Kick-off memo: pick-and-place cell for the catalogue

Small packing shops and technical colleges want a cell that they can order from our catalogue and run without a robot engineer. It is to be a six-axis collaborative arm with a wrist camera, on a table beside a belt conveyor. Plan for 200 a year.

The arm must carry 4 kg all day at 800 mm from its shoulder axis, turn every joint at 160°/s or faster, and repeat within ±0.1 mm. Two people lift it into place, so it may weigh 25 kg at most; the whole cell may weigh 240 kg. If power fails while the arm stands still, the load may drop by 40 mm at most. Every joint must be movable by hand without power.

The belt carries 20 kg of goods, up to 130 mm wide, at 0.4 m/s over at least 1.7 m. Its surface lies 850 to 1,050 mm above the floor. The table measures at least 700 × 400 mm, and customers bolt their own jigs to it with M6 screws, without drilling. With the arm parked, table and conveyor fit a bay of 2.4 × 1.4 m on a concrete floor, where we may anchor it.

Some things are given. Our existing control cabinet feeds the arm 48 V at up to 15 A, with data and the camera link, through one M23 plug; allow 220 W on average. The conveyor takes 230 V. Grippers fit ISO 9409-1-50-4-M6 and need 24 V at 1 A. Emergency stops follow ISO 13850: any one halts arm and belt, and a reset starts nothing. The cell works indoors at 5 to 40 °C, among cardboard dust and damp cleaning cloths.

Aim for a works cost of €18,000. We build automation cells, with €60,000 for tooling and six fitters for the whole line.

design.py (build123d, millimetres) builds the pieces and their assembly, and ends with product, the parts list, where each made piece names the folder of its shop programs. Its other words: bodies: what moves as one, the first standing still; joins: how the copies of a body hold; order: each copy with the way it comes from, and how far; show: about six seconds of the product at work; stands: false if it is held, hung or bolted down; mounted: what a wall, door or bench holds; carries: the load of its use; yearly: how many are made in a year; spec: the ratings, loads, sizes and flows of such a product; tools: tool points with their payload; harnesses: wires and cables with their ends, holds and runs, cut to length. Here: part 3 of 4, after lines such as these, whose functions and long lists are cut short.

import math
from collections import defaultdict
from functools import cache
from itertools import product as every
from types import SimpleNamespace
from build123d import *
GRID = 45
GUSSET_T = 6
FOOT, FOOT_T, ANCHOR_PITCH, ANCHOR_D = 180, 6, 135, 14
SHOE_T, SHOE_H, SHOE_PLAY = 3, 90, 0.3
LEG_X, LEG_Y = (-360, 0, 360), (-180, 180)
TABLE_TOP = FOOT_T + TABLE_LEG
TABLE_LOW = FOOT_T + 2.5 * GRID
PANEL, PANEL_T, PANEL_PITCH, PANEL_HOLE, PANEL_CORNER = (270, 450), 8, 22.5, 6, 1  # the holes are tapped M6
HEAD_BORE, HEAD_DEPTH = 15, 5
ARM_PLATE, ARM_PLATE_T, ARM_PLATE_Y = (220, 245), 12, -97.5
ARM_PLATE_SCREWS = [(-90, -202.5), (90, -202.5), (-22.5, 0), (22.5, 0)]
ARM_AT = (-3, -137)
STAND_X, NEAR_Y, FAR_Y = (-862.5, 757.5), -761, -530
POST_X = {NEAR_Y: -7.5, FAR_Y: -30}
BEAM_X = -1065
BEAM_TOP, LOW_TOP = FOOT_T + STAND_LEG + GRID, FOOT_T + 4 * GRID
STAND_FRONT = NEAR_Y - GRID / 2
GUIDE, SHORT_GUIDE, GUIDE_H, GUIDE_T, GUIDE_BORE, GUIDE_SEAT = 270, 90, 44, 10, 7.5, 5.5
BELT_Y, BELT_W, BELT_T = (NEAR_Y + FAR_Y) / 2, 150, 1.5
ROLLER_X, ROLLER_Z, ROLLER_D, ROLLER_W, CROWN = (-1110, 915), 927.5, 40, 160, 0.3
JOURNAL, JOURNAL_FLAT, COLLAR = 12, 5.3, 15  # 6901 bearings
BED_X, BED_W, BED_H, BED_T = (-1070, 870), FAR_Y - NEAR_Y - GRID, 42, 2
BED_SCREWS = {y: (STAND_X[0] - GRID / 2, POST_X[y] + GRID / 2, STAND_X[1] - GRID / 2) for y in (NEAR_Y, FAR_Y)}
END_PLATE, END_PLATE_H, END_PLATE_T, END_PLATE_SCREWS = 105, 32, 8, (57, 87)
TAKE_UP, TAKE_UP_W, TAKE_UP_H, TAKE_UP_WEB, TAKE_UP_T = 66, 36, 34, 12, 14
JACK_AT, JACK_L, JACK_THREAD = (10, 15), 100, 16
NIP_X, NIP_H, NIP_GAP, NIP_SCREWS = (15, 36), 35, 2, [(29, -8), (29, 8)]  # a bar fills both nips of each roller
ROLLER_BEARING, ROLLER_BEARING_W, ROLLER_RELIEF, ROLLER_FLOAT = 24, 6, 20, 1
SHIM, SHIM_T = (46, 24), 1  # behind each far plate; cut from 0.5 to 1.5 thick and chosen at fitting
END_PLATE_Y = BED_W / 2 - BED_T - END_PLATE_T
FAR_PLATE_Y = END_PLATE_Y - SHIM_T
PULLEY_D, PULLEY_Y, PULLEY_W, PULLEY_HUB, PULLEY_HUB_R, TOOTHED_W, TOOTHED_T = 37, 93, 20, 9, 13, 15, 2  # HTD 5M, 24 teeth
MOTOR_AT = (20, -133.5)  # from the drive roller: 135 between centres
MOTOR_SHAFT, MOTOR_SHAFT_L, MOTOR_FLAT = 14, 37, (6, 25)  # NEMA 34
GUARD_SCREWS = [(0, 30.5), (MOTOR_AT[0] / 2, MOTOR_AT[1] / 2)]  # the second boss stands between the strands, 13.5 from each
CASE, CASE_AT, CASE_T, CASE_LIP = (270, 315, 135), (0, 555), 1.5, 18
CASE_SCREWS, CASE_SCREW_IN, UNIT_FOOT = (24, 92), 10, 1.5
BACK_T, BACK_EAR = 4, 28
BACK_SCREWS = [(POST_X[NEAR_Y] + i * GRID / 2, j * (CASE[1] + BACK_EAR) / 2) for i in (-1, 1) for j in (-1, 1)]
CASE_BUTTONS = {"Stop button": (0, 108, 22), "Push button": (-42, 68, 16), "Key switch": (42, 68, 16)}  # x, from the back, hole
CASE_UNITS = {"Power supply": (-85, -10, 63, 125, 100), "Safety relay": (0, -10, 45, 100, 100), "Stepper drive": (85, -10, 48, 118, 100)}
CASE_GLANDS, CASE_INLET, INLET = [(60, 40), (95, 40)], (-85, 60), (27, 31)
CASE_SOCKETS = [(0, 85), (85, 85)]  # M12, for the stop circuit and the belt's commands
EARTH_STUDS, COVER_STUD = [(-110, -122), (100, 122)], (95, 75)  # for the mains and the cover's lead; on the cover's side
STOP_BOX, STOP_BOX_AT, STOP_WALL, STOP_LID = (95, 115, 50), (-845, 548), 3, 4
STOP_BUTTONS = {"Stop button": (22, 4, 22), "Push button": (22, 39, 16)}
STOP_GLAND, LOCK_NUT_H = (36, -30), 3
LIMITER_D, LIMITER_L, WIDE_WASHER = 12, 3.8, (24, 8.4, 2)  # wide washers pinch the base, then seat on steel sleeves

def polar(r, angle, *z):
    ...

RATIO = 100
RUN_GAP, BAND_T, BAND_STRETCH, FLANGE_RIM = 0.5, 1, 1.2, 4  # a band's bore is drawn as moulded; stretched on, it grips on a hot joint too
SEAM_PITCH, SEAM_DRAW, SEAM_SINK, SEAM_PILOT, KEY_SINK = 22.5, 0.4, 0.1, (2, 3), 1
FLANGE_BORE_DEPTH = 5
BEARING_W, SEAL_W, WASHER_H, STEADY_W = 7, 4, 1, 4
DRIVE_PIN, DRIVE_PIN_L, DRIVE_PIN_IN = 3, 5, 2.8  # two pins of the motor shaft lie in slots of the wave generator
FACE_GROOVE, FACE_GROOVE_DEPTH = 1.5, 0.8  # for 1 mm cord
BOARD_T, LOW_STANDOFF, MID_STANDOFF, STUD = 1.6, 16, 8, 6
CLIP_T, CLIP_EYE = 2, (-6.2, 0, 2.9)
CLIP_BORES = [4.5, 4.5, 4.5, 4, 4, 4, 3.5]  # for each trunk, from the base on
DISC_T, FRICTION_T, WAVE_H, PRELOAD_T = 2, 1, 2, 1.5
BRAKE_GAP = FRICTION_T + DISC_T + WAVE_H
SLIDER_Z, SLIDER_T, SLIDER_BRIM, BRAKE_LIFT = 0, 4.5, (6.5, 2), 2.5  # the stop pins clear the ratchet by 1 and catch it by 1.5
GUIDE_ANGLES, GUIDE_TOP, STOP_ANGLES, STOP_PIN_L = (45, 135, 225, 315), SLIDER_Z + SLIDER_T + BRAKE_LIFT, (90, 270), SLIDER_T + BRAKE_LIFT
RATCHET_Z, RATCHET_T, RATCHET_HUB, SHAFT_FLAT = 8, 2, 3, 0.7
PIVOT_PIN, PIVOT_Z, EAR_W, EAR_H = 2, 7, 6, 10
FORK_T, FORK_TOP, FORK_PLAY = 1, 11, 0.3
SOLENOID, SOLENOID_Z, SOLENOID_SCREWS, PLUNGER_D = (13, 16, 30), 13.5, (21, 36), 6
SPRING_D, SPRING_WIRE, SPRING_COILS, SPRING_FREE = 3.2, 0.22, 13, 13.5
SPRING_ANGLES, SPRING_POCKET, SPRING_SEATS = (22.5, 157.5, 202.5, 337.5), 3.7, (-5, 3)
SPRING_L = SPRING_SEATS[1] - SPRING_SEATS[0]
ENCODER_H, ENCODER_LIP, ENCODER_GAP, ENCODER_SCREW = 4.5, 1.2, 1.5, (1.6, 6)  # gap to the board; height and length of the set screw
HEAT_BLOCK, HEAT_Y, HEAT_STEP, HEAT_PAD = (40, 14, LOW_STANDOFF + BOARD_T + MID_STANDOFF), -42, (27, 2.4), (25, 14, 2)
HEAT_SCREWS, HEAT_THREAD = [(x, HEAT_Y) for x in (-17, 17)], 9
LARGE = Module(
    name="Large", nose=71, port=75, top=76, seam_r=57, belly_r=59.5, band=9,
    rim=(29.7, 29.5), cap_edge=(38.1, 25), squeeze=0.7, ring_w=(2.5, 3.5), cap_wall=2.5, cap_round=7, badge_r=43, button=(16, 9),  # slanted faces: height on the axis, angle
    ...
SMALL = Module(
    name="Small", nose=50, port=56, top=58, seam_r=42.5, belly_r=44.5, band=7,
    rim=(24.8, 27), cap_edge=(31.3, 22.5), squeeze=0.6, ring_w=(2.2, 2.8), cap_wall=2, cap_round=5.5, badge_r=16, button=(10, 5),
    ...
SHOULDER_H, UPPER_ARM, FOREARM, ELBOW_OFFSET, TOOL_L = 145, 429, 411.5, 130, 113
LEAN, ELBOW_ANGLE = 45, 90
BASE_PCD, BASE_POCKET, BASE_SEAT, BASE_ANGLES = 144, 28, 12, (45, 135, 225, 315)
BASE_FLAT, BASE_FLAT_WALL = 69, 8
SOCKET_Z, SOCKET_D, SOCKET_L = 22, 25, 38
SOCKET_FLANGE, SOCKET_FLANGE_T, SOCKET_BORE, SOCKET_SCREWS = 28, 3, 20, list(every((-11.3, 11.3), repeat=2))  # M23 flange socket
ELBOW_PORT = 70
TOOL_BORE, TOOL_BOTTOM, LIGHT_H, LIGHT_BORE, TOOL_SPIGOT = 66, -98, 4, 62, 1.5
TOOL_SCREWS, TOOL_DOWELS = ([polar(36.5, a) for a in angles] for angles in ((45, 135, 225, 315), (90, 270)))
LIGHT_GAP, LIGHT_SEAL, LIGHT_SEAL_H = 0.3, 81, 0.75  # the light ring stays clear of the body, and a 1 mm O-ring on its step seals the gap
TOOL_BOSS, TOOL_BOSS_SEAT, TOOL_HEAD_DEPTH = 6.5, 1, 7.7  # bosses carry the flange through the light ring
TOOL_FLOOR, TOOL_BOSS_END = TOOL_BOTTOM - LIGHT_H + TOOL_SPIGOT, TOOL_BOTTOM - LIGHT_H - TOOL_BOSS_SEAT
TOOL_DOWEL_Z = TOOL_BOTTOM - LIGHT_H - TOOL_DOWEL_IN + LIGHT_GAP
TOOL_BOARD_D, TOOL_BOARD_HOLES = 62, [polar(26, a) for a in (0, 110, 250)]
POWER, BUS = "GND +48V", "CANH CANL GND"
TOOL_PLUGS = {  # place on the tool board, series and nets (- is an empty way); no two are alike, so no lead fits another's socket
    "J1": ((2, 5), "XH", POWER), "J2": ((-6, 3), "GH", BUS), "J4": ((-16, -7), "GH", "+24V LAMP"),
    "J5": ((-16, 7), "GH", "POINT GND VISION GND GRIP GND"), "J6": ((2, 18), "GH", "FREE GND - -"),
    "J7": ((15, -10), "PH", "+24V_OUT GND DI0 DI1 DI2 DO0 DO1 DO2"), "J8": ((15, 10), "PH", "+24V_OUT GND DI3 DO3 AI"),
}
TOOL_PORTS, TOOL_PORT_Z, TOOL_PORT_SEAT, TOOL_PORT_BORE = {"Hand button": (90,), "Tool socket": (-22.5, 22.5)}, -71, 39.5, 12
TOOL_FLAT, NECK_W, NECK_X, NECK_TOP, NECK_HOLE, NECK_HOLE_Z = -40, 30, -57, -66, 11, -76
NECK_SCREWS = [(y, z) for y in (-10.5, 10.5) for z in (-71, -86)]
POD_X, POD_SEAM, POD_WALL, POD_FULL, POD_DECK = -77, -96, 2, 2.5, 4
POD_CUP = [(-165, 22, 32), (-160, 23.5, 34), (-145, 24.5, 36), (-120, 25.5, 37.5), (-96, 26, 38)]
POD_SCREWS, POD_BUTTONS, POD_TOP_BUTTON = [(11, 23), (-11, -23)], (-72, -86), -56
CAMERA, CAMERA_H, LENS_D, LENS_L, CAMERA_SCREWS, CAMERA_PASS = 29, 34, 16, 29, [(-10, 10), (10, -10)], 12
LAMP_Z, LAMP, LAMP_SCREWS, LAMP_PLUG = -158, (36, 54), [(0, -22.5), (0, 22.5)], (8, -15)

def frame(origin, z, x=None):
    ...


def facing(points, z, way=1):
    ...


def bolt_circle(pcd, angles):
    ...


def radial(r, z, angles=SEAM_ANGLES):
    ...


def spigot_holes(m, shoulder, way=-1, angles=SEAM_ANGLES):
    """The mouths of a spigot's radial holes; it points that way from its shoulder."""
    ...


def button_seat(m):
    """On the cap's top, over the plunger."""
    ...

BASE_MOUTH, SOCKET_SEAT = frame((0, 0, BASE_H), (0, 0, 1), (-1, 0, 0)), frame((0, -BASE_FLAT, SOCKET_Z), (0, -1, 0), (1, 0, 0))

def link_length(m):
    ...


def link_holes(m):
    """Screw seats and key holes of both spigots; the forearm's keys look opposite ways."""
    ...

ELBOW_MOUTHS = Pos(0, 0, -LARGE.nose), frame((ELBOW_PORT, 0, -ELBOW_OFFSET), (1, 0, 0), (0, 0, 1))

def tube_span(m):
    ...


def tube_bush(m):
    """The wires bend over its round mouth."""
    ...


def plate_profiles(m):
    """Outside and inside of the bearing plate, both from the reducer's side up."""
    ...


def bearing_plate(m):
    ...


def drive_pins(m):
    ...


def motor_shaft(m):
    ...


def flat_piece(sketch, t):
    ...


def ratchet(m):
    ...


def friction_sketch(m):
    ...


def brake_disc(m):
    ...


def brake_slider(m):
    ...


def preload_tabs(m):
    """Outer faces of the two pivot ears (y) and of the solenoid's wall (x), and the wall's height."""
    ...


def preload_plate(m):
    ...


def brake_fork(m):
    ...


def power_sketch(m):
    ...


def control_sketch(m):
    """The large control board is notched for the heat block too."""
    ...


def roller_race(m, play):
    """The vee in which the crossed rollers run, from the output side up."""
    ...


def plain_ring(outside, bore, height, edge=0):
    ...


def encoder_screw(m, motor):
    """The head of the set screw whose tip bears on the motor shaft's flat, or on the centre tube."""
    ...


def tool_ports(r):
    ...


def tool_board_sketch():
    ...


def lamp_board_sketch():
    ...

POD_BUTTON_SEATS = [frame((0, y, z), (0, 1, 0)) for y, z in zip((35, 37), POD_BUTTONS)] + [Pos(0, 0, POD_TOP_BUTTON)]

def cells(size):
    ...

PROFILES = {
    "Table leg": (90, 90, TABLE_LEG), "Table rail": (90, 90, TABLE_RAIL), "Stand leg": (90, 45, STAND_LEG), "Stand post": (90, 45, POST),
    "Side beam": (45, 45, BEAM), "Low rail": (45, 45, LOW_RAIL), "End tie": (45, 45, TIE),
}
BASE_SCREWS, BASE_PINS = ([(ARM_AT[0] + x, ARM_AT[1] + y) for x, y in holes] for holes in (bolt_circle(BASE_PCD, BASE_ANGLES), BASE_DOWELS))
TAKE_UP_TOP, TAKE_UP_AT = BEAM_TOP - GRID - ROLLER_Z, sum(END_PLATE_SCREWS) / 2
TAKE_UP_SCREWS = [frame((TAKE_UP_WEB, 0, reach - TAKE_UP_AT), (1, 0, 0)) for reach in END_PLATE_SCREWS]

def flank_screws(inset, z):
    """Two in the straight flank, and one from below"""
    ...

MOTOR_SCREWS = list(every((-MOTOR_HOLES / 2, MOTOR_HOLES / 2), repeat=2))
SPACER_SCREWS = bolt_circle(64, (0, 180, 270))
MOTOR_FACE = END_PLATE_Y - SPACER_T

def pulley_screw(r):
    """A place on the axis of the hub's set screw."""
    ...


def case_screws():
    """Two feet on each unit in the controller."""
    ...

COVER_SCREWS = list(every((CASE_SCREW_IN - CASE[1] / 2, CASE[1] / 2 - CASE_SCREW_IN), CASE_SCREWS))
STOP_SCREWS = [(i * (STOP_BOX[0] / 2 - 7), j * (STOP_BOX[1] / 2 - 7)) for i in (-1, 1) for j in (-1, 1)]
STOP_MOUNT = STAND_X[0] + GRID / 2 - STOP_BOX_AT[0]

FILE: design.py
def make_small_tube_bush():
    return tube_bush(SMALL)


def make_small_bearing_plate():
    return bearing_plate(SMALL)


def make_small_motor_shaft():
    return motor_shaft(SMALL)


def make_small_ratchet():
    return ratchet(SMALL)


def make_small_brake_disc():
    return brake_disc(SMALL)


def make_small_brake_slider():
    return brake_slider(SMALL)


def make_small_preload_plate():
    return preload_plate(SMALL)


def make_small_brake_fork():
    return brake_fork(SMALL)


def make_small_friction_ring():
    return flat_piece(friction_sketch(SMALL), FRICTION_T)


def make_small_control_board():
    return flat_piece(control_sketch(SMALL), BOARD_T)


def make_small_power_board():
    return flat_piece(power_sketch(SMALL), BOARD_T)


def make_brake_spring():
    return plain_ring(SPRING_D, SPRING_D - 2 * SPRING_WIRE, SPRING_L)


def make_tool_board():
    return flat_piece(tool_board_sketch(), BOARD_T)


def make_lamp_board():
    return flat_piece(lamp_board_sketch(), BOARD_T)


# ================================================================ where each copy goes, and in what order
X, Y, Z = Vector(1, 0, 0), Vector(0, 1, 0), Vector(0, 0, 1)
PLACES, BODIES, JOINS, MEMBERS = defaultdict(list), defaultdict(list, frame=[]), [], []
MOTION, CLIPS = defaultdict(list), {}


def place(name, *places, body="frame"):
    """Adds copies of a piece, and gives their names."""
    names = [f"{name}-{len(PLACES[name]) + k + 1}" for k in range(len(places))]
    PLACES[name] += places
    BODIES[body] += names
    return names


def copies(name, piece):
    return [spot * piece for spot in PLACES[name]]


def join(pieces, host, how):
    JOINS.extend([piece, host[0], how] for piece in pieces)
    return pieces


def point(spot, *local):
    return (spot * Pos(*local)).position


def way_of(spot, *local):
    return point(spot, *(local or (0, 0, 1))) - spot.position


def put(names, way=None, travel=40, then=None):
    """A step of the order; then is a second move, out of a confined place."""
    if way is None:
        return {"put": names}
    return {"put": names, "from": way, "travel": travel} if then is None else {"put": names, "path": [way * travel, then]}


def aside(name, steps, *way):
    return [{"group": name, "steps": steps}, put(["@" + name], *way)]


def screwed(name, places, body="frame", then=None):
    """Screws go in along their axes; those that are parallel in one step."""
    steps = {}
    for copy, spot in zip(place(name, *places, body=body), places):
        way = way_of(spot)
        steps.setdefault(tuple(round(v, 3) + 0 for v in way), put([], way, float(name.rpartition("x")[2]) + (5 if then else 16), then))["put"].append(copy)
    return list(steps.values())


def member(name, start, along, way=Z, travel=100):
    """A profile, with the T-nuts that are slid in from its end."""
    spot, nuts = frame(start, along, Y if along == X else X), []
    MEMBERS.append((spot.inverse(), PROFILES[name], nuts))
    copy = place(name, spot)
    return aside(copy[0].lower(), [put(copy), put(nuts, along, PROFILES[name][2] + 10)], way, travel)


def bolted(spots, out, name="Button screw M8x16", grip=GUSSET_T, pair=False, nut="T-nut M8", then=None):
    """Screws into T-nuts; each spot is a point on a profile's face and the way of its slot."""
    heads = []
    for at, along in spots:
        spot = frame(at, out, along)
        copy = place("Double " * pair + nut, spot)
        for inward, (w, h, length), nuts in MEMBERS:
            x, y, z = point(inward * spot, 0, 0, -6)
            if abs(x) < w / 2 and abs(y) < h / 2 and 0 < z < length:
                nuts += copy
        heads += [spot * Pos(x, 0, grip) for x in (cells(90) if pair else [0])]
    return screwed(name, heads, then=then)


def gusset(name, corner, rail, leg, out):
    def at(i, j):
        return Vector(corner) + (rail * i + leg * j) * GRID

    pairs = {
        "Corner gusset": [(at(3, 0.5), rail), (at(0.5, 3), leg)],
        "Tee gusset": [(at(-2, 0.5), rail), (at(2, 0.5), rail), (at(0.5, 3), leg)],
        "Beam gusset": [(at(2, 0.5), rail), (at(0.5, 2), leg)],
    }[name]
    normal = rail.cross(leg)
    plate = place(name, frame(at(0, 0) + out * GUSSET_T * (normal.dot(out) < 0), normal, rail))
    return [put(plate, out, 20), *bolted(pairs, out, pair=True)]


def bracket(corner, out, leg, rail=Y):
    """A corner bracket between a leg's face and a rail."""
    corner = Vector(corner)
    steps = [put(place("Corner bracket", frame(corner, out.cross(leg), out)), out, 20)]
    return steps + bolted([(corner + leg * GRID / 2, Z)], out, then=out * 80) + bolted([(corner + out * GRID / 2, rail)], leg, then=leg * 80)


def foot(x, y, size, back):
    """A foot plate with its shoe welded on; the shoe's web lies on the leg's face that looks that way."""
    plate = place("Foot plate", Pos(x, y, 0))
    channel = join(place("Wide shoe" if size > GRID else "Narrow shoe", frame(Vector(x, y, FOOT_T) + back * size / 2, Z, Z.cross(back))), plate, "weld")
    return aside(plate[0].lower(), [put(plate), put(channel, Z)], Z)


def foot_screws(x, y, size, back):
    return bolted([(Vector(x, y, FOOT_T + GRID) + back * size / 2 + Z.cross(back) * cells(size)[0], Z)], back, "Button screw M8x12", SHOE_T, pair=True)


def build_table():
    steps = []
    for x, y in every(LEG_X, LEG_Y):
        back = X if x < 0 else -X if x == 0 else Y * -math.copysign(1, y)
        steps += foot(x, y, 90, back) + member("Table leg", (x, y, FOOT_T), Z) + foot_screws(x, y, 90, back)
    for z, edge, leg in ((TABLE_LOW + GRID, TABLE_LOW, Z), (TABLE_TOP - GRID, TABLE_TOP, -Z)):
        for x, y in every(LEG_X[:2], LEG_Y):
            steps += member("Table rail", (x + GRID, y, z), X)
        for x in LEG_X:
            steps += member("Table rail", (x, LEG_Y[0] + GRID, z), Y)
        for j in (-1, 1):
            steps += bracket((GRID / 2, j * (LEG_Y[1] - GRID), z + leg.Z * GRID), Y * -j, leg)
            steps += gusset("Tee gusset", (0, j * (LEG_Y[1] + GRID), edge), X, leg, Y * j)
            for i in (-1, 1):
                corner = (i * (LEG_X[2] + GRID), j * (LEG_Y[1] + GRID), edge)
                steps += gusset("Corner gusset", corner, X * -i, leg, Y * j) + gusset("Corner gusset", corner, Y * -j, leg, X * i)
    steps.append(put(place("Top panel", *[Pos(k * PANEL[0], 0, TABLE_TOP) for k in (-1, 1)]), Z))
    steps.append(put(place("Top panel", Pos(0, 0, TABLE_TOP)), Z))
    for x, pair in ((PANEL[0] / 2, True), (PANEL[0] + PANEL_PITCH, False)):
        steps += bolted([((i * x, j * 202.5, TABLE_TOP), X) for i in (-1, 1) for j in (-1, 1)], Z, "Button screw M8x12", PANEL_T - HEAD_DEPTH, pair)
    plate = place("Arm plate", Pos(0, 0, TABLE_TOP + PANEL_T))
    pins = join(place("Dowel 6x16", *facing(BASE_PINS, TABLE_TOP + PANEL_T + 3)), plate, "press")
    steps += aside("arm plate", [put(plate), put(pins, Z)], Z)
    return steps + bolted([((x, y, TABLE_TOP), X if y else Y) for x, y in ARM_PLATE_SCREWS], Z, "Button screw M8x25", PANEL_T + ARM_PLATE_T - HEAD_DEPTH)


def build_stand():
    steps = []
    for y, out in ((FAR_Y, Y), (NEAR_Y, -Y)):
        face = y + out.Y * GRID / 2
        for x in STAND_X:
            steps += foot(x - GRID / 2, y, GRID, -X) + member("Stand leg", (x, y, FOOT_T), Z) + foot_screws(x - GRID / 2, y, GRID, -X)
        steps += member("Low rail", (STAND_X[0] + GRID, y, LOW_TOP - GRID / 2), X)
        steps += member("Stand post", (POST_X[y], y, LOW_TOP), Z)
        steps += member("Side beam", (BEAM_X, y, BEAM_TOP - GRID / 2), X)
        for x, inward in zip(STAND_X, (X, -X)):
            steps += bracket((x + inward.X * GRID, y, LOW_TOP - GRID), inward, -Z, X)
            steps += gusset("Beam gusset", (x + inward.X * GRID, face, BEAM_TOP), -inward, -Z, out)
        steps += gusset("Tee gusset", (POST_X[y], face, LOW_TOP - GRID), X, Z, out) + gusset("Tee gusset", (POST_X[y], face, BEAM_TOP), X, -Z, out)
    for k, (x, out) in enumerate(zip(STAND_X, (-X, X)), 1):
        start = (x + out.X * 1.5 * GRID, STAND_FRONT, LOW_TOP - GRID / 2)
        steps += member("End tie", start, Y, out)
        for y in (NEAR_Y, FAR_Y):
            steps += bracket((x + out.X * GRID, y, LOW_TOP - GRID), out, -Z)
        steps.append(put(join(place("End cap", frame(start, -Y, X)), [f"End tie-{k}"], "press"), -Y))
        steps.append(put(join(place("End cap", frame((BEAM_X, (FAR_Y, NEAR_Y)[k - 1], BEAM_TOP - GRID / 2), -X, Y)), [f"Side beam-{k}"], "press"), -X))
    for host, places in TIE_PLACES.items():
        steps.append(put(join(place("Tie mount", *[frame((x, NEAR_Y + GRID / 2, z), Y, along) for x, z, along in places]), [host], "snap"), Y, 60, Z * 900))
    return steps


def hinge(name, on, moves, spot, **more):
    MOTION["joints"].append({"name": name, "type": "hinge", "on": on, "moves": moves, "at": spot.position, "axis": way_of(spot), **more})


DRIVE_END = frame((ROLLER_X[0], BELT_Y, ROLLER_Z), -Y, X)
MOTOR_END = DRIVE_END * Pos(*MOTOR_AT)


def build_take_up(faces):
    """A block on each tail plate; and then their clamp screws under the beams, and the jack screws that push against the legs."""
    blocks, clamps = [], []
    for face in faces:
        out = way_of(face)
        spot = frame(point(face, TAKE_UP_AT, 0, 0), out.cross(Z), out)
        jack = point(spot, *JACK_AT, 0)
        head = frame((STAND_X[1] + GRID + JACK_L, jack.Y, jack.Z), X, Y)
        blocks += [put(place("Take-up block", spot), out), *screwed("Button screw M6x20", [spot * p for p in TAKE_UP_SCREWS])]
        clamps += bolted([(point(spot, BED_T + GRID / 2, TAKE_UP_TOP, 0), X)], -Z, "Button screw M8x25", TAKE_UP_T, pair=True)
        clamps.append(put(place("Jack screw", head), X, JACK_L))
    return blocks, clamps

def build_conveyor():
    steps, rollers = [put(place("Slider bed", Pos(0, BELT_Y, ROLLER_Z)), Z, 150)], []
    for y, out in ((NEAR_Y, Y), (FAR_Y, -Y)):
        steps += bolted([((x, y + out.Y * GRID / 2, ROLLER_Z), Z) for x in BED_SCREWS[y]], out, "Button screw M8x12", BED_T, then=Z * -150)
    for x, inward, body in zip(ROLLER_X, (X, -X), ("drive roller", "tail roller")):
        axis = frame((x, BELT_Y, ROLLER_Z), -Y, X)
        drum = place(body.capitalize(), axis, body=body)
        inner, near, far = [put(drum)], frame(axis.position - Y * END_PLATE_Y, -Y, inward), frame(axis.position + Y * FAR_PLATE_Y, Y, inward)
        for spot, out in ((near, -Y), (far, Y)):
            plate, seat = place("Motor plate" if (inward, out) == (X, -Y) else "End plate", spot), spot * Pos(0, 0, -ROLLER_FLOAT * (out == Y))
            inner.append(put(place("Roller bearing outer ring", seat) + join(place("Roller bearing inner ring", seat, body=body), drum, "press"), out, 60))
            if out == Y:
                inner += aside(plate[0].lower(), [put(plate), put(place("Roller washer", seat * Pos(0, 0, ROLLER_BEARING_W)), -out)], out, 60)
            else:
                inner += [put(plate, out, 60), put(place("Nip bar", frame(axis.position, out, inward)), inward)]
            inner += screwed("Cap screw M4x16", [spot * p for p in facing(NIP_SCREWS, END_PLATE_T)])
        faces = [near * Pos(0, 0, END_PLATE_T), far * Pos(0, 0, END_PLATE_T + SHIM_T)]
        inner.append(put(place("Plate shim", far * Pos(0, 0, END_PLATE_T)), Y))
        if inward == X:
            screws = screwed("Button screw M6x10", [face * Pos(reach, 0, BED_T) for face in faces for reach in END_PLATE_SCREWS])
        else:
            blocks, screws = build_take_up(faces)
            inner += blocks
        steps += aside(body, inner, -inward, 130) + screws
        hinge("belt" if inward == X else body, "frame", body, axis)
        rollers += drum
    loop = place("Conveyor belt", DRIVE_END)
    steps.append({"put": loop, "in_place": "wound"})  # led round the rollers and spliced there

    face = MOTOR_END * Pos(0, 0, MOTOR_FACE)
    motor = place("Stepper motor", face) + place("Stepper rotor", face, body="stepper rotor")
    hubs = DRIVE_END * Pos(0, 0, PULLEY_Y), MOTOR_END * Pos(0, 0, PULLEY_Y + PULLEY_W) * Rot(0, 180, 0)
    pulleys = place("Pulley", hubs[0], body="drive roller") + place("Motor pulley", hubs[1], body="stepper rotor")
    inner = [put(place("Motor spacer", face)), put(motor, Y, 80), *screwed("Cap screw M6x20", [face * p for p in facing(MOTOR_SCREWS, -10, -1)])]
    inner += [put(pulleys[1:], -Y), *screwed("Set screw M4x6", [hubs[1] * pulley_screw(MOTOR_FLAT[0] + 6)], "stepper rotor")]
    steps += aside("stepper", inner, Y, 55)
    steps += screwed("Button screw M6x20", [MOTOR_END * p for p in facing(SPACER_SCREWS, END_PLATE_Y + END_PLATE_T)])
    steps += [put(pulleys[:1], -Y), *screwed("Set screw M4x6", [hubs[0] * pulley_screw(JOURNAL_FLAT + 6)], "drive roller")]
    toothed = place("Toothed belt", DRIVE_END * Pos(0, 0, PULLEY_Y + PULLEY_W / 2))
    steps.append({"put": toothed, "in_place": "wound"})  # it is endless, and slides on together with both pulleys
    steps.append(put(place("Belt guard", DRIVE_END * Pos(0, 0, END_PLATE_Y + END_PLATE_T)), -Y, 60))
    steps += screwed("Tapping screw 2.9x16", [DRIVE_END * p for p in facing(GUARD_SCREWS, END_PLATE_Y, -1)])
    steps += screwed("Button screw M3x8", [DRIVE_END * p for p in flank_screws(0, END_PLATE_Y + END_PLATE_T / 2)])
    hinge("stepper", "frame", "stepper rotor", face)
    MOTION["couples"] += [{"follows": "stepper", "drive": "belt", "between": pulleys[::-1], "belt": toothed[0]}, {"follows": "tail roller", "drive": "belt", "between": rollers[::-1], "belt": loop[0]}]
    MOTION["drives"].append({"joint": "belt", "by": motor, "rated": 2, "peak": 5, "speed": 1400})  # 0.5 m/s; 20 kg on the bed ask 1.2 N m

    for y, out in ((FAR_Y, -Y), (NEAR_Y, Y)):
        ends = [Vector(BEAM_X, y + out.Y * GRID / 2, BEAM_TOP - GRID / 2)]
        for name, length in [("Short guide", SHORT_GUIDE)] + 7 * [("Side guide", GUIDE)]:
            steps.append(put(place(name, frame(ends[-1] + X * length / 2, out, X)), out, 20, Z * 60))
            ends.append(ends[-1] + X * length)
        for spots, pair in ((ends[1:-1], True), ([ends[0] + X * GRID / 2, ends[-1] - X * GRID / 2], False)):  # one nut spans each butt
            steps += bolted([(at, X) for at in spots], out, "Cap screw M4x16", GUIDE_SEAT, pair, "T-nut M4", Z * 60)
    return steps


CASE_SPOT, STOP_SPOT = (frame((x, STAND_FRONT, z), -Y, X) for x, z in (CASE_AT, STOP_BOX_AT))
COVER_EARTH = CASE_SPOT * frame((CASE[0] / 2 - CASE_T, *COVER_STUD), -X, -Z)
LEGEND_T = 1
TIE_PLACES = {  # x, z and the slot's way, on the rear faces of the near side
    "Stand post-2": [(POST_X[NEAR_Y] + GRID / 2, 250, Z)],
    "Low rail-2": [(x, LOW_TOP - GRID / 2, X) for x in (-85, -412.5, -740)],
    "Stand leg-3": [(STAND_X[0] + GRID / 2, z, Z) for z in (250, 420, 680)],
}


def through_wall(name, spot, d, wall, legend=None):
    """A button or gland with its lock nut behind the wall, and a yellow collar under its head."""
    out = way_of(spot)
    collar = [put(place(legend, spot), out)] if legend else []
    return [*collar, put(place(name, spot * Pos(0, 0, LEGEND_T * bool(legend))), out), put(place(f"Lock nut M{d}", spot * Pos(0, 0, -wall - LOCK_NUT_H)), -out, 25)]


def build_controls():
    top = CASE[1] / 2
    chassis = place("Controller chassis", CASE_SPOT)
    inner = [put(place("Controller back", CASE_SPOT)), put(chassis, -Y)]
    for name, (x, z, d) in CASE_BUTTONS.items():
        inner += through_wall(name, CASE_SPOT * frame((x, top, z), Y, X), d, CASE_T, "Stop collar" if d == 22 else "Button collar")
    for name, holes in (("Cable gland", CASE_GLANDS), ("Stop socket", CASE_SOCKETS[:1]), ("Command socket", CASE_SOCKETS[1:])):
        for x, z in holes:
            inner += through_wall(name, CASE_SPOT * frame((x, -top, z), -Y, X), 12, CASE_T)
    inner.append(put(join(place("Mains inlet", CASE_SPOT * frame((CASE_INLET[0], -top, CASE_INLET[1]), -Y, X)), chassis, "snap"), -Z))
    inner.append(put([place(name, CASE_SPOT * Pos(x, y, BACK_T + CASE_T))[0] for name, (x, y, *_) in CASE_UNITS.items()], -Y, 140))
    inner += screwed("Button screw M3x6", [CASE_SPOT * p for p in facing(case_screws(), BACK_T + CASE_T + UNIT_FOOT)])
    for name, z in (("Earth stud", 10.5), ("Earth lock washer", 0), ("Earth nut", 1)):
        inner.append(put(place(name, *[CASE_SPOT * p for p in facing(EARTH_STUDS, BACK_T + CASE_T + z)]), -Y))
    steps = aside("controller", inner, -Y)
    steps += bolted([(point(CASE_SPOT, x, y, 0), Z) for x, y in BACK_SCREWS], -Y, grip=BACK_T)

    gland = through_wall("Cable gland", STOP_SPOT * facing([STOP_GLAND], 0, -1)[0], 12, STOP_LID)
    base = place("Stop base", STOP_SPOT)
    sleeves = join(place("Compression limiter", *[STOP_SPOT * Pos(STOP_MOUNT, y) for y in cells(90)]), base, "press")
    steps += aside("stop base", [put(base), put(sleeves, -Y), *gland], -Y)
    steps.append(put(place("Wide washer M8", *[STOP_SPOT * Pos(STOP_MOUNT, y, STOP_LID) for y in cells(90)]), -Y))
    steps += bolted([(point(STOP_SPOT, STOP_MOUNT, 0, 0), Z)], -Y, grip=STOP_LID + WIDE_WASHER[2], pair=True)
    inner = [put(place("Stop cover", STOP_SPOT))]
    for name, (x, y, d) in STOP_BUTTONS.items():
        inner += through_wall(name, STOP_SPOT * Pos(x, y, STOP_BOX[2]), d, STOP_WALL, "Stop collar" if d == 22 else None)
    steps += aside("stop cover", inner, -Y, 60) + screwed("Tapping screw 2.9x16", [STOP_SPOT * p for p in facing(STOP_SCREWS, STOP_BOX[2] - 3)])
    cover = place("Controller cover", CASE_SPOT)
    inner = [put(cover), put(join(place("Cover stud", COVER_EARTH * Pos(0, 0, -CASE_T)), cover, "press"), X)]
    inner += [put(place(name, COVER_EARTH * Pos(0, 0, z)), -X) for name, z in (("Earth lock washer", 0), ("Earth nut", 1))]
    steps += aside("controller cover", inner, -Y, 150)
    return steps + screwed("Tapping screw 4.2x9.5", [CASE_SPOT * frame((way * CASE[0] / 2, y, z), X * way) for way in (-1, 1) for y, z in COVER_SCREWS])


# The arm as it stands: each joint's size, place, the bodies of its housing and of its output, its axis, angle, limit and speed
BASE_SPOT = Pos(*ARM_AT, TABLE_TOP + PANEL_T + ARM_PLATE_T)
UPWARD, FORWARD = (Vector(0, *polar(1, angle)) for angle in (90 - LEAN, 90 - LEAN + ELBOW_ANGLE))
J1 = frame(point(BASE_SPOT, 0, 0, SHOULDER_H), Z, -X)
J2 = frame(point(J1, LARGE.port + LARGE.nose, 0, 0), -X, UPWARD)
J3 = frame(point(J2, UPPER_ARM, 0, 0), -X, -UPWARD)
ELBOW = frame(J3.position, -X, FORWARD)
J4 = frame(point(ELBOW, FOREARM, 0, -ELBOW_OFFSET), X, -FORWARD)
J5 = frame(point(J4, 0, 0, -SMALL.nose - SMALL.port), Y, X)
J6 = frame(point(J5, 0, 0, -SMALL.nose - SMALL.port), Z, Y)
AXES = [
    (LARGE, J1, "shoulder", "frame", Z, 0, 270, 180),
    (LARGE, J2, "upper arm", "shoulder", X, -LEAN, 180, 180),
    (LARGE, J3, "upper arm", "forearm", X, ELBOW_ANGLE, 155, 225),
    (SMALL, J4, "forearm", "wrist 1", X, 45, 180, 225),
    (SMALL, J5, "wrist 1", "wrist 2", -Y, 90, 180, 225),
    (SMALL, J6, "wrist 2", "tool", -Z, 0, 270, 225),
]
KEYS = [-X, Z, FORWARD, Y, Z, Y]  # the way in which each output flange's key looks


def keyed(m, holes, host, body):
    """A spigot's keys, pressed into their holes."""
    proud = m.seam_r - BAND_T - KEY_SINK - m.socket / 2
    return [put(join(place(f"Dowel {m.screw}x{m.key_l}", hole * Pos(0, 0, proud - m.key_l), body=body), host, "press"), way_of(hole), 15) for hole in holes]


def build_brake(n, case):
    """Pins on a sprung slider catch the ratchet; the solenoid holds them down through the fork."""
    m, spot, link, *_ = AXES[n - 1]
    deck = spot * Rot(0, 0, m.brake_at) * Pos(0, 0, m.deck)
    up, side, (floor, roof) = way_of(deck), way_of(deck, 0, 1, 0), SPRING_SEATS
    guides, pockets = (bolt_circle(2 * m.pin_r, angles) for angles in (GUIDE_ANGLES, SPRING_ANGLES))
    slipping, sliding, rocking, pushing = (f"J{n} brake {part}" for part in ("disc", "slider", "fork", "plunger"))
    disc = place(f"{m.name} brake disc", deck, body=slipping)
    lining = join(place(f"{m.name} friction ring", deck * Pos(0, 0, -BRAKE_GAP), body=link), case, "glue")
    wave = place(f"{m.name} wave spring", deck * Pos(0, 0, -WAVE_H), body=link)
    plate = place(f"{m.name} preload plate", deck, body=link)
    springs = place("Brake spring", *[deck * Pos(x, y, floor) for x, y in pockets], body=slipping)
    slider = place(f"{m.name} brake slider", deck * Pos(0, 0, SLIDER_Z), body=sliding)
    stops = join(place("Stop pin", *[deck * p for p in facing(bolt_circle(2 * m.pin_r, STOP_ANGLES), SLIDER_Z, -1)], body=sliding), slider, "press")
    pins = join(place("Guide pin", *[deck * Pos(x, y, GUIDE_TOP) for x, y in guides], body=slipping), disc, "press")
    fork = place(f"{m.name} brake fork", deck, body=rocking)
    coil = deck * Pos(-m.plunger, 0, SOLENOID_Z)
    solenoid = place("Solenoid", coil, body=link) + place("Solenoid plunger", coil, body=pushing)
    steps = [put(disc), put(wave, up), put(plate, up), put(springs, up)]
    steps += [*aside(sliding, [put(slider), put(stops, -up)], up), put(pins, up), put(fork, up)]
    for way in (-1, 1):
        pivot = deck * frame((-m.pivot, way * (m.fork_y + FORK_T + 0.5), PIVOT_Z), Y * -way)
        steps.append(put(join(place("Dowel 2x4", pivot, body=link), plate, "press"), side * way, 10))
    steps += [put(solenoid, up), *screwed("Cap screw M2x4", [deck * frame((preload_tabs(m)[1], 0, z), -X) for z in SOLENOID_SCREWS], link)]

    stroke = round(BRAKE_LIFT * (m.pivot - m.plunger) / m.pivot, 2)
    MOTION["joints"].append({"name": f"J{n} brake", "type": "slide", "on": link, "moves": pushing, "at": coil.position, "axis": up, "range": [0, stroke]})
    hinge(rocking, link, rocking, deck * frame((-m.pivot, 0, PIVOT_Z), -Y), range=[0, round(math.degrees(math.asin(BRAKE_LIFT / m.pivot)), 1) + 0.5])
    hinge(slipping, link, slipping, deck * Pos(0, 0, -WAVE_H), holds_by=lining + disc)
    MOTION["joints"].append({"name": sliding, "type": "slide", "on": slipping, "moves": sliding, "at": point(deck, 0, 0, SLIDER_Z), "axis": up, "range": [0, BRAKE_LIFT]})
    MOTION["followers"] += [{"joint": rocking, "between": [fork[0], solenoid[1]], "toward": 1}, {"joint": sliding, "between": [slider[0], fork[0]], "toward": 1}]
    MOTION["springs"] += [{"copy": spring, "from": [slipping, point(deck, x, y, floor)], "to": [sliding, point(deck, x, y, roof)]} for spring, (x, y) in zip(springs, pockets)]
    MOTION["drives"].append({"joint": f"J{n} brake", "by": solenoid, "rated": 5, "peak": 10, "speed": 50})
    return [put(lining, up, 70), *aside(f"J{n} brake", steps, up, 70)]


def feed_side(n):
    """J1 and J2 stand on their output flanges, and are fed through them."""
    return "tube" if n < 3 else "port"


def build_clip(tag, spot, at, z, post, bore, body):
    """A P-clip on a standoff that holds a board down; its eye looks toward the axis."""
    foot, up = spot * frame((*at, z), Z, at), way_of(spot)
    seat = foot * Pos(0, 0, post)
    clip = place(f"Cable clip {bore:g}", seat, body=body)
    CLIPS[tag] = clip[0], seat
    return [put(place(f"Standoff M3x{post}", foot, body=body), up), put(clip, up), *screwed("Button screw M3x6", [seat * Pos(0, 0, CLIP_T)], body)]


def build_joint(n):
    """One joint module, complete but for its cap."""
    m, spot, link, output, axis, angle, limit, speed = AXES[n - 1]
    up, spinning, turned_out = way_of(spot), f"J{n} rotor", frame(spot.position, way_of(spot), KEYS[n - 1])

    def piece(name, body, z=0):
        return place(f"{m.name} {name}", (turned_out if body == output else spot) * Pos(0, 0, z), body=body)

    def columns(name, z):
        return put(place(name, *[spot * Pos(x, y, z) * Rot(0, 0, 90) for x, y in m.standoffs], body=link), up, 60)

    def input_bearing(body, z):
        return piece("bearing outer ring", body, z) + join(piece("bearing inner ring", spinning, z), cam, "press")

    def encoder(name, at, body):
        ring = place(f"{m.name} {name} encoder ring", at, body=body)
        return aside(f"J{n} {name} encoder", [put(ring), *screwed("Set screw M2x6", [at * encoder_screw(m, body == spinning)], body)], up, 60)

    case, plate, flange = piece("housing", link), piece("bearing plate", link), piece("output flange", output)
    cup, spline, cam = piece("flexspline", link), piece("circular spline", output), piece("wave generator", spinning)
    shaft = join(piece("motor shaft", spinning), cam, "press")
    motor = join(piece("stator", link, m.stator_z), case, "glue") + join(piece("rotor", spinning, m.stator_z + 2), shaft, "glue")
    tube, front_z = join(piece("centre tube", output), flange, "press"), m.gear_z + 3 - BEARING_W
    rear = [put(plate), put(join(piece("lip seal", link, m.shoulder_z - SEAL_W), plate, "press"), up), put(piece("plate O-ring", link, m.plate_z + FACE_GROOVE_DEPTH / 2), -up)]
    rotor = [put(shaft), put(join(piece("steady outer ring", spinning, m.steady_z), shaft, "press") + piece("steady inner ring", output, m.steady_z), -up)]
    rotor += [put(join(place("Dowel 3x5", spot * p * Pos(0, 0, -DRIVE_PIN_L - 0.2), body=spinning), shaft, "press"), way_of(spot * p), 10) for p in drive_pins(m)]
    gear = [put(cup + spline + cam), put(input_bearing(link, plate_profiles(m)[0][0][1]), up), put(input_bearing(output, front_z), -up)]
    gear += aside(f"J{n} plate", rear, up) + aside(f"J{n} rotor", [*rotor, put(motor[1:], up, 70)], up)
    front = [put(flange), *keyed(m, [turned_out * p for p in spigot_holes(m, -m.nose, angles=[0])], flange, output), put(tube, up)]
    front += [put(join(piece("tube bush", output, tube_span(m)[1]), tube, "press"), up), put(piece("bearing washer", output, front_z - WASHER_H), up, 140),
              put(piece("flange O-ring", output, m.gear_z - FACE_GROOVE_DEPTH / 2), up, 140), put(piece("wiper ring", output, 2.1 - m.nose), -up)]
    steps = [put(case), put(motor[:1], -up, 90), *aside(f"J{n} gear", gear, -up, 120)]
    steps += screwed(f"Cap screw M{m.screw}x{10 * m.screw}", [spot * p for p in facing(m.ring_holes, m.ring_z, -1)], link)

    control, power = piece("control board", link, m.control_z), piece("power board", link, m.power_z)
    header = place("Stacking header", spot * Rot(0, 0, m.header_at[1]) * Pos(m.header_at[0], 0, m.control_z + BOARD_T), body=link)
    clutch = join(piece("tolerance ring", spinning, m.deck + RATCHET_Z - RATCHET_HUB), shaft, "press")
    pillars = place(f"{m.name} cap pillar", *[spot * Rot(0, 0, a) * Pos(m.column_r, 0, m.deck + PRELOAD_T) for a in m.column_at], body=link)
    steps += [*build_brake(n, case), put(pillars, up, 60), columns(f"Standoff M3x{LOW_STANDOFF}", m.deck)]
    # Ring and ratchet are pressed on before the output flange is fitted: the wave generator's hub stands on the anvil, and no bearing takes the force
    teeth = place(f"{m.name} ratchet", spot * Rot(0, 0, m.brake_at) * Pos(0, 0, m.deck + RATCHET_Z), body=spinning)  # drawn with each stop pin midway between two teeth
    steps += [put(clutch, up, 60), put(join(teeth, clutch, "press"), up, 60)]
    steps += aside(f"J{n} flange", front, -up, 140)
    steps += screwed(f"Cap screw M{m.screw}x{4 * m.screw}", [turned_out * p for p in facing(m.spline_holes, FLANGE_BORE_DEPTH - m.nose - m.spigot, -1)], output)
    steps += encoder("motor", spot * Pos(0, 0, m.deck + RATCHET_Z + RATCHET_T), spinning)
    if m is LARGE:
        block = place("Heat block", spot * Pos(0, 0, m.deck), body=link)
        pad = join(place("Thermal pad", spot * Pos(0, HEAT_Y, m.power_z - HEAT_STEP[1]), body=link), block, "glue")
        steps += [put(block, up, 60), put(pad, up)]
    steps += [*aside(f"J{n} control", [put(control), put(join(header, control, "solder"), up)], up, 60), columns(f"Standoff M3x{MID_STANDOFF}", m.control_z + BOARD_T)]
    steps += encoder("output", spot * frame((0, 0, m.control_z + BOARD_T + ENCODER_GAP + ENCODER_H), -Z, X), output)
    steps.append(put(join(power, header, "solder"), up, 60))  # the header is a plug pair, one half soldered to each board
    if m is LARGE:
        steps += screwed("Cap screw M3x35", [spot * p for p in facing(HEAT_SCREWS, m.board_top)], link)
    steps += screwed("Button screw M3x6", [spot * p for p in facing(m.standoffs[2:], m.board_top)], link)
    for side, at in zip(("tube", "port"), m.standoffs):
        steps += build_clip(f"J{n} {side}", spot, at, m.board_top, m.clip_post, CLIP_BORES[n - (side == feed_side(n))], link)

    carried = feed_side(n) == "tube"
    sense = round(axis.dot(up)) * (-1 if carried else 1)
    hinge(f"J{n}", *((output, link) if carried else (link, output)), frame(point(spot, 0, 0, roller_race(m, 0)[1][1]), axis), range=[-limit - angle, limit - angle])
    hinge(spinning, link, spinning, spot * Pos(0, 0, m.ring_z))
    MOTION["couples"].append({"follows": spinning, "drive": f"J{n}", "ratio": sense * (RATIO + 1), "between": cam + (cup if carried else spline), "unit": True})
    # The large motor gives 109 N m through its reducer without end, and 167 at peak. The reducer is rated 67 N m at 2000 rpm, 108 on average and 157 at peak
    # With 4 kg, J2 holds 108 N m at 890 mm, and for short times 115 at the full 946
    MOTION["drives"].append({"joint": f"J{n}", "by": motor, "rated": 108 if m is LARGE else 24, "peak": 157 if m is LARGE else 54, "speed": speed, "brake": True})
    return steps


def seam(m, mouth, body, kind="seam band"):
    """Radial screws through a socket into a spigot's seats, and the band that is stretched over them."""
    screws = screwed("Cone screw M{}x{}".format(*m.wedge), [mouth * p for p in radial(m.seam_r - BAND_T - SEAM_SINK, -m.screw_at)], body)
    return [*screws, {"put": place(f"{m.name} {kind}", mouth, body=body), "in_place": "opened"}]  # a closed ring, parked on the link and slid over the screws


def port_of(m, spot):
    return spot * frame((m.port, 0, 0), X, Z)


POD = J6 * Pos(POD_X, 0, 0)


def build_tool():
    def piece(name, *places):
        return place(name, *(places or [J6]), body="tool")

    def screws(name, spot, places):
        return screwed(name, [spot * p for p in places], "tool")

    body = piece("Tool body")
    steps = [put(body), put(join(piece("Dowel 4x14", *[J6 * p for p in facing(TOOL_DOWELS, TOOL_DOWEL_Z)]), body, "press"), -Z)]
    steps += [put(piece(name, J6 * p), way_of(J6 * p)) for name, ports in tool_ports(TOOL_PORT_SEAT).items() for p in ports]
    steps += [put(piece("Camera bracket"), -Y), *screws("Cap screw M3x25", J6, [frame((NECK_X, y, z), -X) for y, z in NECK_SCREWS])]
    steps += [put(piece("Camera", POD * Pos(0, 0, POD_SEAM)), -Z), *screws("Button screw M3x8", POD, facing(CAMERA_SCREWS, POD_SEAM + POD_DECK))]

    flange = piece("Tool flange")
    ring = join(piece("Light ring"), flange, "glue")  # a film of clear acrylic glue on the flange's side, which seals it
    inner = [put(flange), put(ring, Z), put(piece("Tool O-ring", J6 * Pos(0, 0, TOOL_BOTTOM - LIGHT_SEAL_H / 2)), Z)]
    inner += [put(piece(f"Standoff M3x{MID_STANDOFF}", *[J6 * p for p in facing(TOOL_BOARD_HOLES, TOOL_FLOOR)]), Z)]
    inner += [put(piece("Tool board", J6 * Pos(0, 0, TOOL_FLOOR + MID_STANDOFF)), Z), *screws("Button screw M3x6", J6, facing(TOOL_BOARD_HOLES[:2], TOOL_FLOOR + MID_STANDOFF + BOARD_T))]
    inner += build_clip("tool", J6, TOOL_BOARD_HOLES[2], TOOL_FLOOR + MID_STANDOFF + BOARD_T, LOW_STANDOFF, CLIP_BORES[-1], "tool")
    steps += aside("tool flange", inner, -Z) + screws("Button screw M3x8", J6, facing(TOOL_SCREWS, TOOL_HEAD_DEPTH - TOOL_L, -1))

    hood, cup = piece("Pod hood", POD), piece("Pod cup", POD)
    steps += aside("pod hood", [put(hood), *[put(join(piece("Teach button", POD * seat), hood, "glue"), way_of(POD * seat)) for seat in POD_BUTTON_SEATS]], Z, 45)
    inner = [put(cup), put(join(piece("Camera window", POD * Pos(0, 0, POD_CUP[0][0])), cup, "glue"), -Z), put(piece("Lamp board", POD * Pos(0, 0, LAMP_Z)), Z, 70)]
    steps += aside("pod cup", inner + screws("Tapping screw 2.2x6.5", POD, facing(LAMP_SCREWS, LAMP_Z + BOARD_T)), -Z, 80)
    steps += screws("Tapping screw 2.9x16", POD, facing(POD_SCREWS, POD_SEAM - 2.5, -1))
    return aside("tool", steps, -Z) + seam(SMALL, J6 * Pos(0, 0, -SMALL.nose), "tool")


def build_link(m, name, spot, way):
    tube = place(name, spot, body=name.lower())
    return aside(name.lower(), [put(tube), *keyed(m, [spot * p for p in link_holes(m)[1]], tube, name.lower())], way)


def build_arm():
    inlet = BASE_SPOT * SOCKET_SEAT
    steps = [put(place("Base", BASE_SPOT)), put(place("Base socket", inlet), -Y)]
    steps = aside("base", steps + screwed("Button screw M3x8", [inlet * p for p in facing(SOCKET_SCREWS, SOCKET_FLANGE_T)]), Z)
    seats = [BASE_SPOT * p for p in facing(bolt_circle(BASE_PCD, BASE_ANGLES), BASE_SEAT)]
    steps += [put(place("Washer M10", *seats), Z), *screwed("Cap screw M10x25", [seat * Pos(0, 0, 2) for seat in seats])]
    steps += aside("J1", build_joint(1), Z) + seam(LARGE, J1 * Pos(0, 0, -LARGE.nose), "frame")
    steps += aside("J2", build_joint(2), -X) + seam(LARGE, port_of(LARGE, J1), "shoulder")
    steps += build_link(LARGE, "Upper arm", J2 * frame((UPPER_ARM / 2, 0, 0), X, Z), UPWARD) + seam(LARGE, port_of(LARGE, J2), "upper arm", "link band")
    steps += aside("J3", build_joint(3), UPWARD) + seam(LARGE, port_of(LARGE, J3), "upper arm", "link band")
    steps += [put(place("Elbow", ELBOW, body="forearm"), X), *seam(LARGE, ELBOW * ELBOW_MOUTHS[0], "forearm")]
    steps += build_link(SMALL, "Forearm", ELBOW * ELBOW_MOUTHS[1] * Pos(0, 0, link_length(SMALL) / 2), FORWARD) + seam(SMALL, ELBOW * ELBOW_MOUTHS[1], "forearm", "link band")
    steps += aside("J4", build_joint(4), FORWARD) + seam(SMALL, port_of(SMALL, J4), "forearm", "link band")
    steps += aside("J5", build_joint(5), -X) + seam(SMALL, port_of(SMALL, J5), "wrist 1")
    steps += aside("J6", build_joint(6), -Y) + seam(SMALL, port_of(SMALL, J6), "wrist 2")
    steps += build_tool()
    for n, (m, spot, link, *_) in enumerate(AXES, 1):
        ring, cover = [place(f"{m.name} {name}", spot, body=link) for name in ("cap ring", "cap")]
        button = join(place(f"{m.name} release button", spot * button_seat(m), body=link), cover, "glue")
        steps += [put(ring, way_of(spot), 80), *aside(f"J{n} cap", [put(cover), put(button, way_of(spot))], way_of(spot), 80)]
        steps += screwed("Button screw M3x6", [spot * p for p in facing(m.columns, m.boss_z + 2)], link)
    return steps


ORDER = build_table() + build_stand() + build_conveyor() + build_controls() + build_arm()


# ================================================================ wiring
# Arm: 48 V, fused and held to 15 A, comes from its own control box to the base's socket, with the bus and the camera's coax.
#   They run from joint to joint through the centre tubes, loose and fine-stranded; the two screens are wound, not braided,
#   and the worst twist (J6, 900 degrees a metre) strains them as 180 does in a robot cable of 10 mm.
#   A 10 A fuse on J3's board guards the wrist's thinner wires (8.6 A with all at rating), and one of 3 A on J6's the tool's.
#   Each power board drives its motor (large 11 A, 17 at peak; small 2.5 A, 5.5 at peak) and, behind a 0.25 A fuse and two switches
#   in series, the brake's solenoid (0.15 A); the control board under it reads the phase currents and both encoder rings, and stores the joint's count of turns.
#   A stop is of category 1: the drives brake into the box's resistor, then the pins drop and the 48 V is cut. If the supply fails,
#   a drive lives on what its motor gives back, shorts the windings above 54 V, and drops its pins once it is slow.
#   A reset or a broken coil lead drops the pins at any speed, which the brake bears.
#   The tool board makes 24 V for the lamp and, behind an electronic fuse set to 1.6 A, 1.5 A for the tool sockets, and reads the four buttons.
# Conveyor: 230 V through the fused inlet to a 24 V 6 A supply. The safety relay passes it to the stepper drive (4.2 A a phase)
#   while the key is on and both stop buttons and the arm's are out; the push buttons reset it, which starts nothing.
#   One M12 socket joins the two stop circuits, and by the other the arm's controller starts, stops and indexes the belt.
#   Chassis, supply and cover each have an earth lead; the case's 0.33 m2 shed their 20 W at 11 K.
HARNESSES, LOOM = [], SimpleNamespace(ends={}, holds={}, runs=[], wires=[], cables=[])
COLOURS = ["brown", "blue", "white", "green", "yellow", "grey", "orange", "violet"]
BUS_D, COAX_D, STRIP_AT = 2, 1.13, 5


def harness(name, after, ends, runs, wires, holds=None, **more):
    HARNESSES.append({"name": name, "after": after, "ends": ends, "holds": holds or {}, "runs": runs, "wires": wires, **more})


def terminal(copy, by, spot, at, out, row=X, **more):
    return {"on": copy, "by": by, "at": point(spot, *at), "out": way_of(spot, *out), "row": way_of(spot, *row), **more}


def hold(spot, at, along, **how):
    return {**how, "at": point(spot, *at), "along": way_of(spot, *along)}


def led(spot, *points):
    return [point(spot, *p) for p in points]


def parallel(nets, start, end, size, amps, first=(1, 1)):
    """Wires from pin to pin, in the order of their nets."""
    return [[net, f"{start}.{first[0] + k}", f"{end}.{first[1] + k}", f"{size} {COLOURS[k]}", amps] for k, net in enumerate(nets.split()) if net != "-"]


def in_joint(n, name):
    return f"{AXES[n - 1][0].name} {name}-{(n - 1) % 3 + 1}"


def wire_joint(n):
    m, spot, *_ = AXES[n - 1]
    board, large, top, notch = in_joint(n, "power board"), m is LARGE, m.board_top, m.chamber_r - 5
    ends = {"motor": terminal(in_joint(n, "stator"), "lead", spot, polar(*m.lead_hole[:2], m.stator_top), Z, Y, pitch=2.2), "board": {"board": board, "ref": "J5", "fitted_in_place": True}}
    over = [(28, -1, m.boss_z - 2), (12, -14, m.boss_z)] if large else [(notch - 9, 11, m.boss_z)]
    way = led(spot, polar(*m.lead_hole[:2], m.deck + 1), (notch, 8, m.control_z - 2), (notch, 8, top + 8), *over)
    harness(f"J{n} motor", board, ends, [["motor", m.leads["motor"], *way, "board"]], parallel("U V W", "motor", "board", "AWG16 PTFE flex" if large else "AWG22 PTFE", 11 if large else 2.5))
    lead = terminal(f"Solenoid-{n}", "lead", spot * Rot(0, 0, m.brake_at), (-m.plunger, SOLENOID[1] / 2 * m.brake_side, m.deck + SOLENOID_Z + SOLENOID[2] - 3), Y * m.brake_side, pitch=2)
    harness(f"J{n} brake", board, {"coil": lead, "board": {"board": board, "ref": "J6"}}, [["coil", m.leads["brake"], "board"]], parallel("FEED COIL", "coil", "board", "AWG28 PTFE", 0.15))


def trunk_end(tag, body, plugs, tails, way, behind, **more):
    """The bundle leaves the clip along its way; just behind the clip the pair's jacket ends."""
    clip, seat = CLIPS[tag]
    strip, power, data = (f"{tag} {kind}" for kind in ("strip", "power", "data"))
    LOOM.holds[tag] = hold(seat, CLIP_EYE, Y, by=clip, **more)
    LOOM.ends |= {power: plugs[0], data: plugs[1], strip: hold(seat, Vector(CLIP_EYE) + Y * behind * STRIP_AT, Y * behind, by="strip", body=body)}
    LOOM.runs += [[power, tails[0], tag], [tag, STRIP_AT, strip], {"via": [strip, tails[1], data], "cover": "twisted"}]
    LOOM.wires += parallel(BUS, strip, data, "AWG30 flex", 0.05)
    return SimpleNamespace(clip=tag, power=power, strip=strip, first=1, way=way)


def joint_side(n, side, outlet=None):
    """Where a trunk ends in a joint; from its clip it goes into the centre tube, or down past the boards and out of the port."""
    m, spot, link, *_ = AXES[n - 1]
    tube, high, notch, (x, y) = side == "tube", m.boss_z - 6, m.chamber_r - 5, m.standoffs[0]
    if tube:
        angle = math.degrees(math.atan2(y, x)) - 30
        way = [polar(0.66 * m.column_r, angle, high + 1), polar(8, angle, high), (0, 0, m.board_top), (0, 0, -m.nose)]
    else:
        way = [(notch - 2, -7, high - 3), (notch, -1.5, m.board_top), (notch + 2, -1, 13), (m.port - m.spigot - 4, 0, 1.5)]
    power, tail = outlet or ("J1" if tube else "J2", m.leads[side][0])
    plugs = [{"board": in_joint(n, "power board"), "ref": ref} for ref in (power, "J3" if tube else "J4")]
    plugs[0]["fitted_in_place"] = m is SMALL  # the wrist's contacts are threaded bare, and then pushed into their housings
    return trunk_end(f"J{n} {side}", link, plugs, (tail, m.leads[side][1]), led(spot, *way), 1 if tube else -1)


def trunk(start, end, length, size, amps, through=(), fused=None, **cover):
    """Power and bus from one joint to the next; fused is the pin of the first board's fused outlet."""
    LOOM.runs.append({"via": [start.clip, length, *start.way, *through, *end.way[::-1], end.clip], **cover})
    for net, pins, colour in (("GND", (1, 1), "blue"), ("+48V_FUSED>+48V" if fused else "+48V", (fused or 2, 2), "brown")):
        LOOM.wires.append([net, f"{start.power}.{pins[0]}", f"{end.power}.{pins[1]}", f"AWG{size} PTFE flex {colour}", amps])
    cores = [[net, str(start.first + k), str(end.first + k), colour, 0.05] for k, (net, colour) in enumerate(zip(BUS.split(), (*COLOURS[:2], "screen")))]
    LOOM.cables.append({"kind": "2x0.05 screened twisted pair robot cable, 120 ohm", "d": BUS_D, "from": start.strip, "to": end.strip, "cores": cores})

def wire_arm():
    """Seven trunks, each made and threaded by itself. The coax is fed along them and shares their clips, so they stand as one harness."""
    for n, (m, *_) in enumerate(AXES, 1):
        wire_joint(n)
        LOOM.runs.append([f"J{n} tube", m.leads["coax"], f"J{n} port"])
    LOOM.ends["socket"] = terminal("Base socket-1", "lead", BASE_SPOT * SOCKET_SEAT, (0, 0, -BASE_FLAT_WALL), -Z, pitch=2.2)
    inlet = SimpleNamespace(clip="socket", power="socket", strip="socket", first=3, way=led(BASE_SPOT, (0, -10, SOCKET_Z + 6)))
    trunk(inlet, joint_side(1, "tube"), 375, 16, 15)
    trunk(joint_side(1, "port"), joint_side(2, "tube"), 298, 16, 15)
    trunk(joint_side(2, "port"), joint_side(3, "port"), 500, 16, 15, cover="ties")
    elbow = led(ELBOW, (14, 0, 16 - ELBOW_OFFSET), (ELBOW_PORT, 0, -ELBOW_OFFSET))
    trunk(joint_side(3, "tube", ("J8", 46)), joint_side(4, "port"), 715, 18, 8.6, elbow, fused=2)
    trunk(joint_side(4, "tube"), joint_side(5, "port"), 236, 18, 6)
    trunk(joint_side(5, "tube"), joint_side(6, "port"), 240, 18, 3.5)
    early = {"after": "@tool flange"}
    loop = led(J6, *[polar(r, 200 - 60 * k, k - 69) for k, r in enumerate((23, 25, 24, 21, 14))])  # a turn of slack, which winds and unwinds with J6
    trunk(joint_side(6, "tube"), trunk_end("tool", "tool", [tool_plug(ref, **early) for ref in ("J1", "J2")], (33, 32), loop, 1, **early), 285, 22, 1, fused=3)
    LOOM.ends["camera"] = terminal("Camera-1", "U.FL", POD, (0, 0, POD_SEAM), Z, Y, exit=Z, **early)
    LOOM.holds["neck"] = hold(J6, (NECK_X - 1, 0, NECK_HOLE_Z + 3.5), X, by="glue", on="Camera bracket-1", **early)
    LOOM.runs.append(["tool", 108, *led(J6, (4, -21, -73), (11, -11, -75), (0, -1, -75), (-32, 0, NECK_HOLE_Z + 3)), "neck", 35, "camera"])
    LOOM.cables.append({"kind": "50 ohm torsion micro coax, robot grade", "d": COAX_D, "from": "socket", "to": "camera", "amps": 0.13})
    harness("Arm loom", "@tool", **vars(LOOM))


def tool_plug(ref, **more):
    return {"board": "Tool board-1", "ref": ref, **more}


def wire_tool():
    size = "AWG28 flex"
    for copy, angle, ref, length in zip(("Hand button-1", "Tool socket-1", "Tool socket-2"), sum(TOOL_PORTS.values(), ()), ("J6", "J7", "J8"), (30, 26, 26)):
        ends = {"port": terminal(copy, "lead", J6, polar(TOOL_PORT_SEAT - 8, angle, TOOL_PORT_Z), polar(-1, angle, 0), polar(1, angle + 90, 0), pitch=1), "board": tool_plug(ref, fitted_in_place=True)}
        wires = parallel(TOOL_PLUGS[ref][2], "port", "board", *((size, 0.1) if ref == "J6" else ("AWG26 flex", 0.75)))
        harness(copy.replace("-", " lead "), "@tool flange", ends, [["port", length, "board"]], wires)
    ends = {ref: tool_plug(ref, fitted_in_place=True) for ref in ("J4", "J5")}
    ends["lamp"] = {"board": "Lamp board-1", "ref": "J1"}
    runs = [["neck", 55, *led(J6, (-32, 0, NECK_HOLE_Z)), end] for end in ("J4", "J5")] + [["lamp", 118, *led(POD, (8, -21, -128), (6, -21, -92), (6, -8, -78)), "neck"]]
    wires = parallel(TOOL_PLUGS["J4"][2], "J4", "lamp", size, 0.03)
    for k, (seat, net, length, way) in enumerate(zip(POD_BUTTON_SEATS, ("POINT", "VISION", "GRIP"), (64, 64, 70), ((3, 6, -74), (3, 8, -81), (-6, -8, -74))), 1):
        ends[f"button {k}"] = terminal(f"Teach button-{k}", "lead", POD * seat, (0, 0, -6), -Z, pitch=2)
        runs.append([f"button {k}", length, *led(POD, way), "neck"])
        wires += parallel(f"{net} GND", "J5", f"button {k}", size, 0.01, (2 * k - 1, 1))
    harness("Camera pod", "@tool flange", ends, runs, wires, {"neck": hold(J6, (NECK_X - 1, 0, NECK_HOLE_Z - 3.5), X, by="glue", on="Camera bracket-1")})


def unit_terminals(name, by, way, z, **more):
    """A row on the upper or lower face of a unit in the controller."""
    x, y, _, h, _ = CASE_UNITS[name]
    return terminal(f"{name}-1", by, CASE_SPOT, (x, y + way * h / 2, z), Y * way, **more)
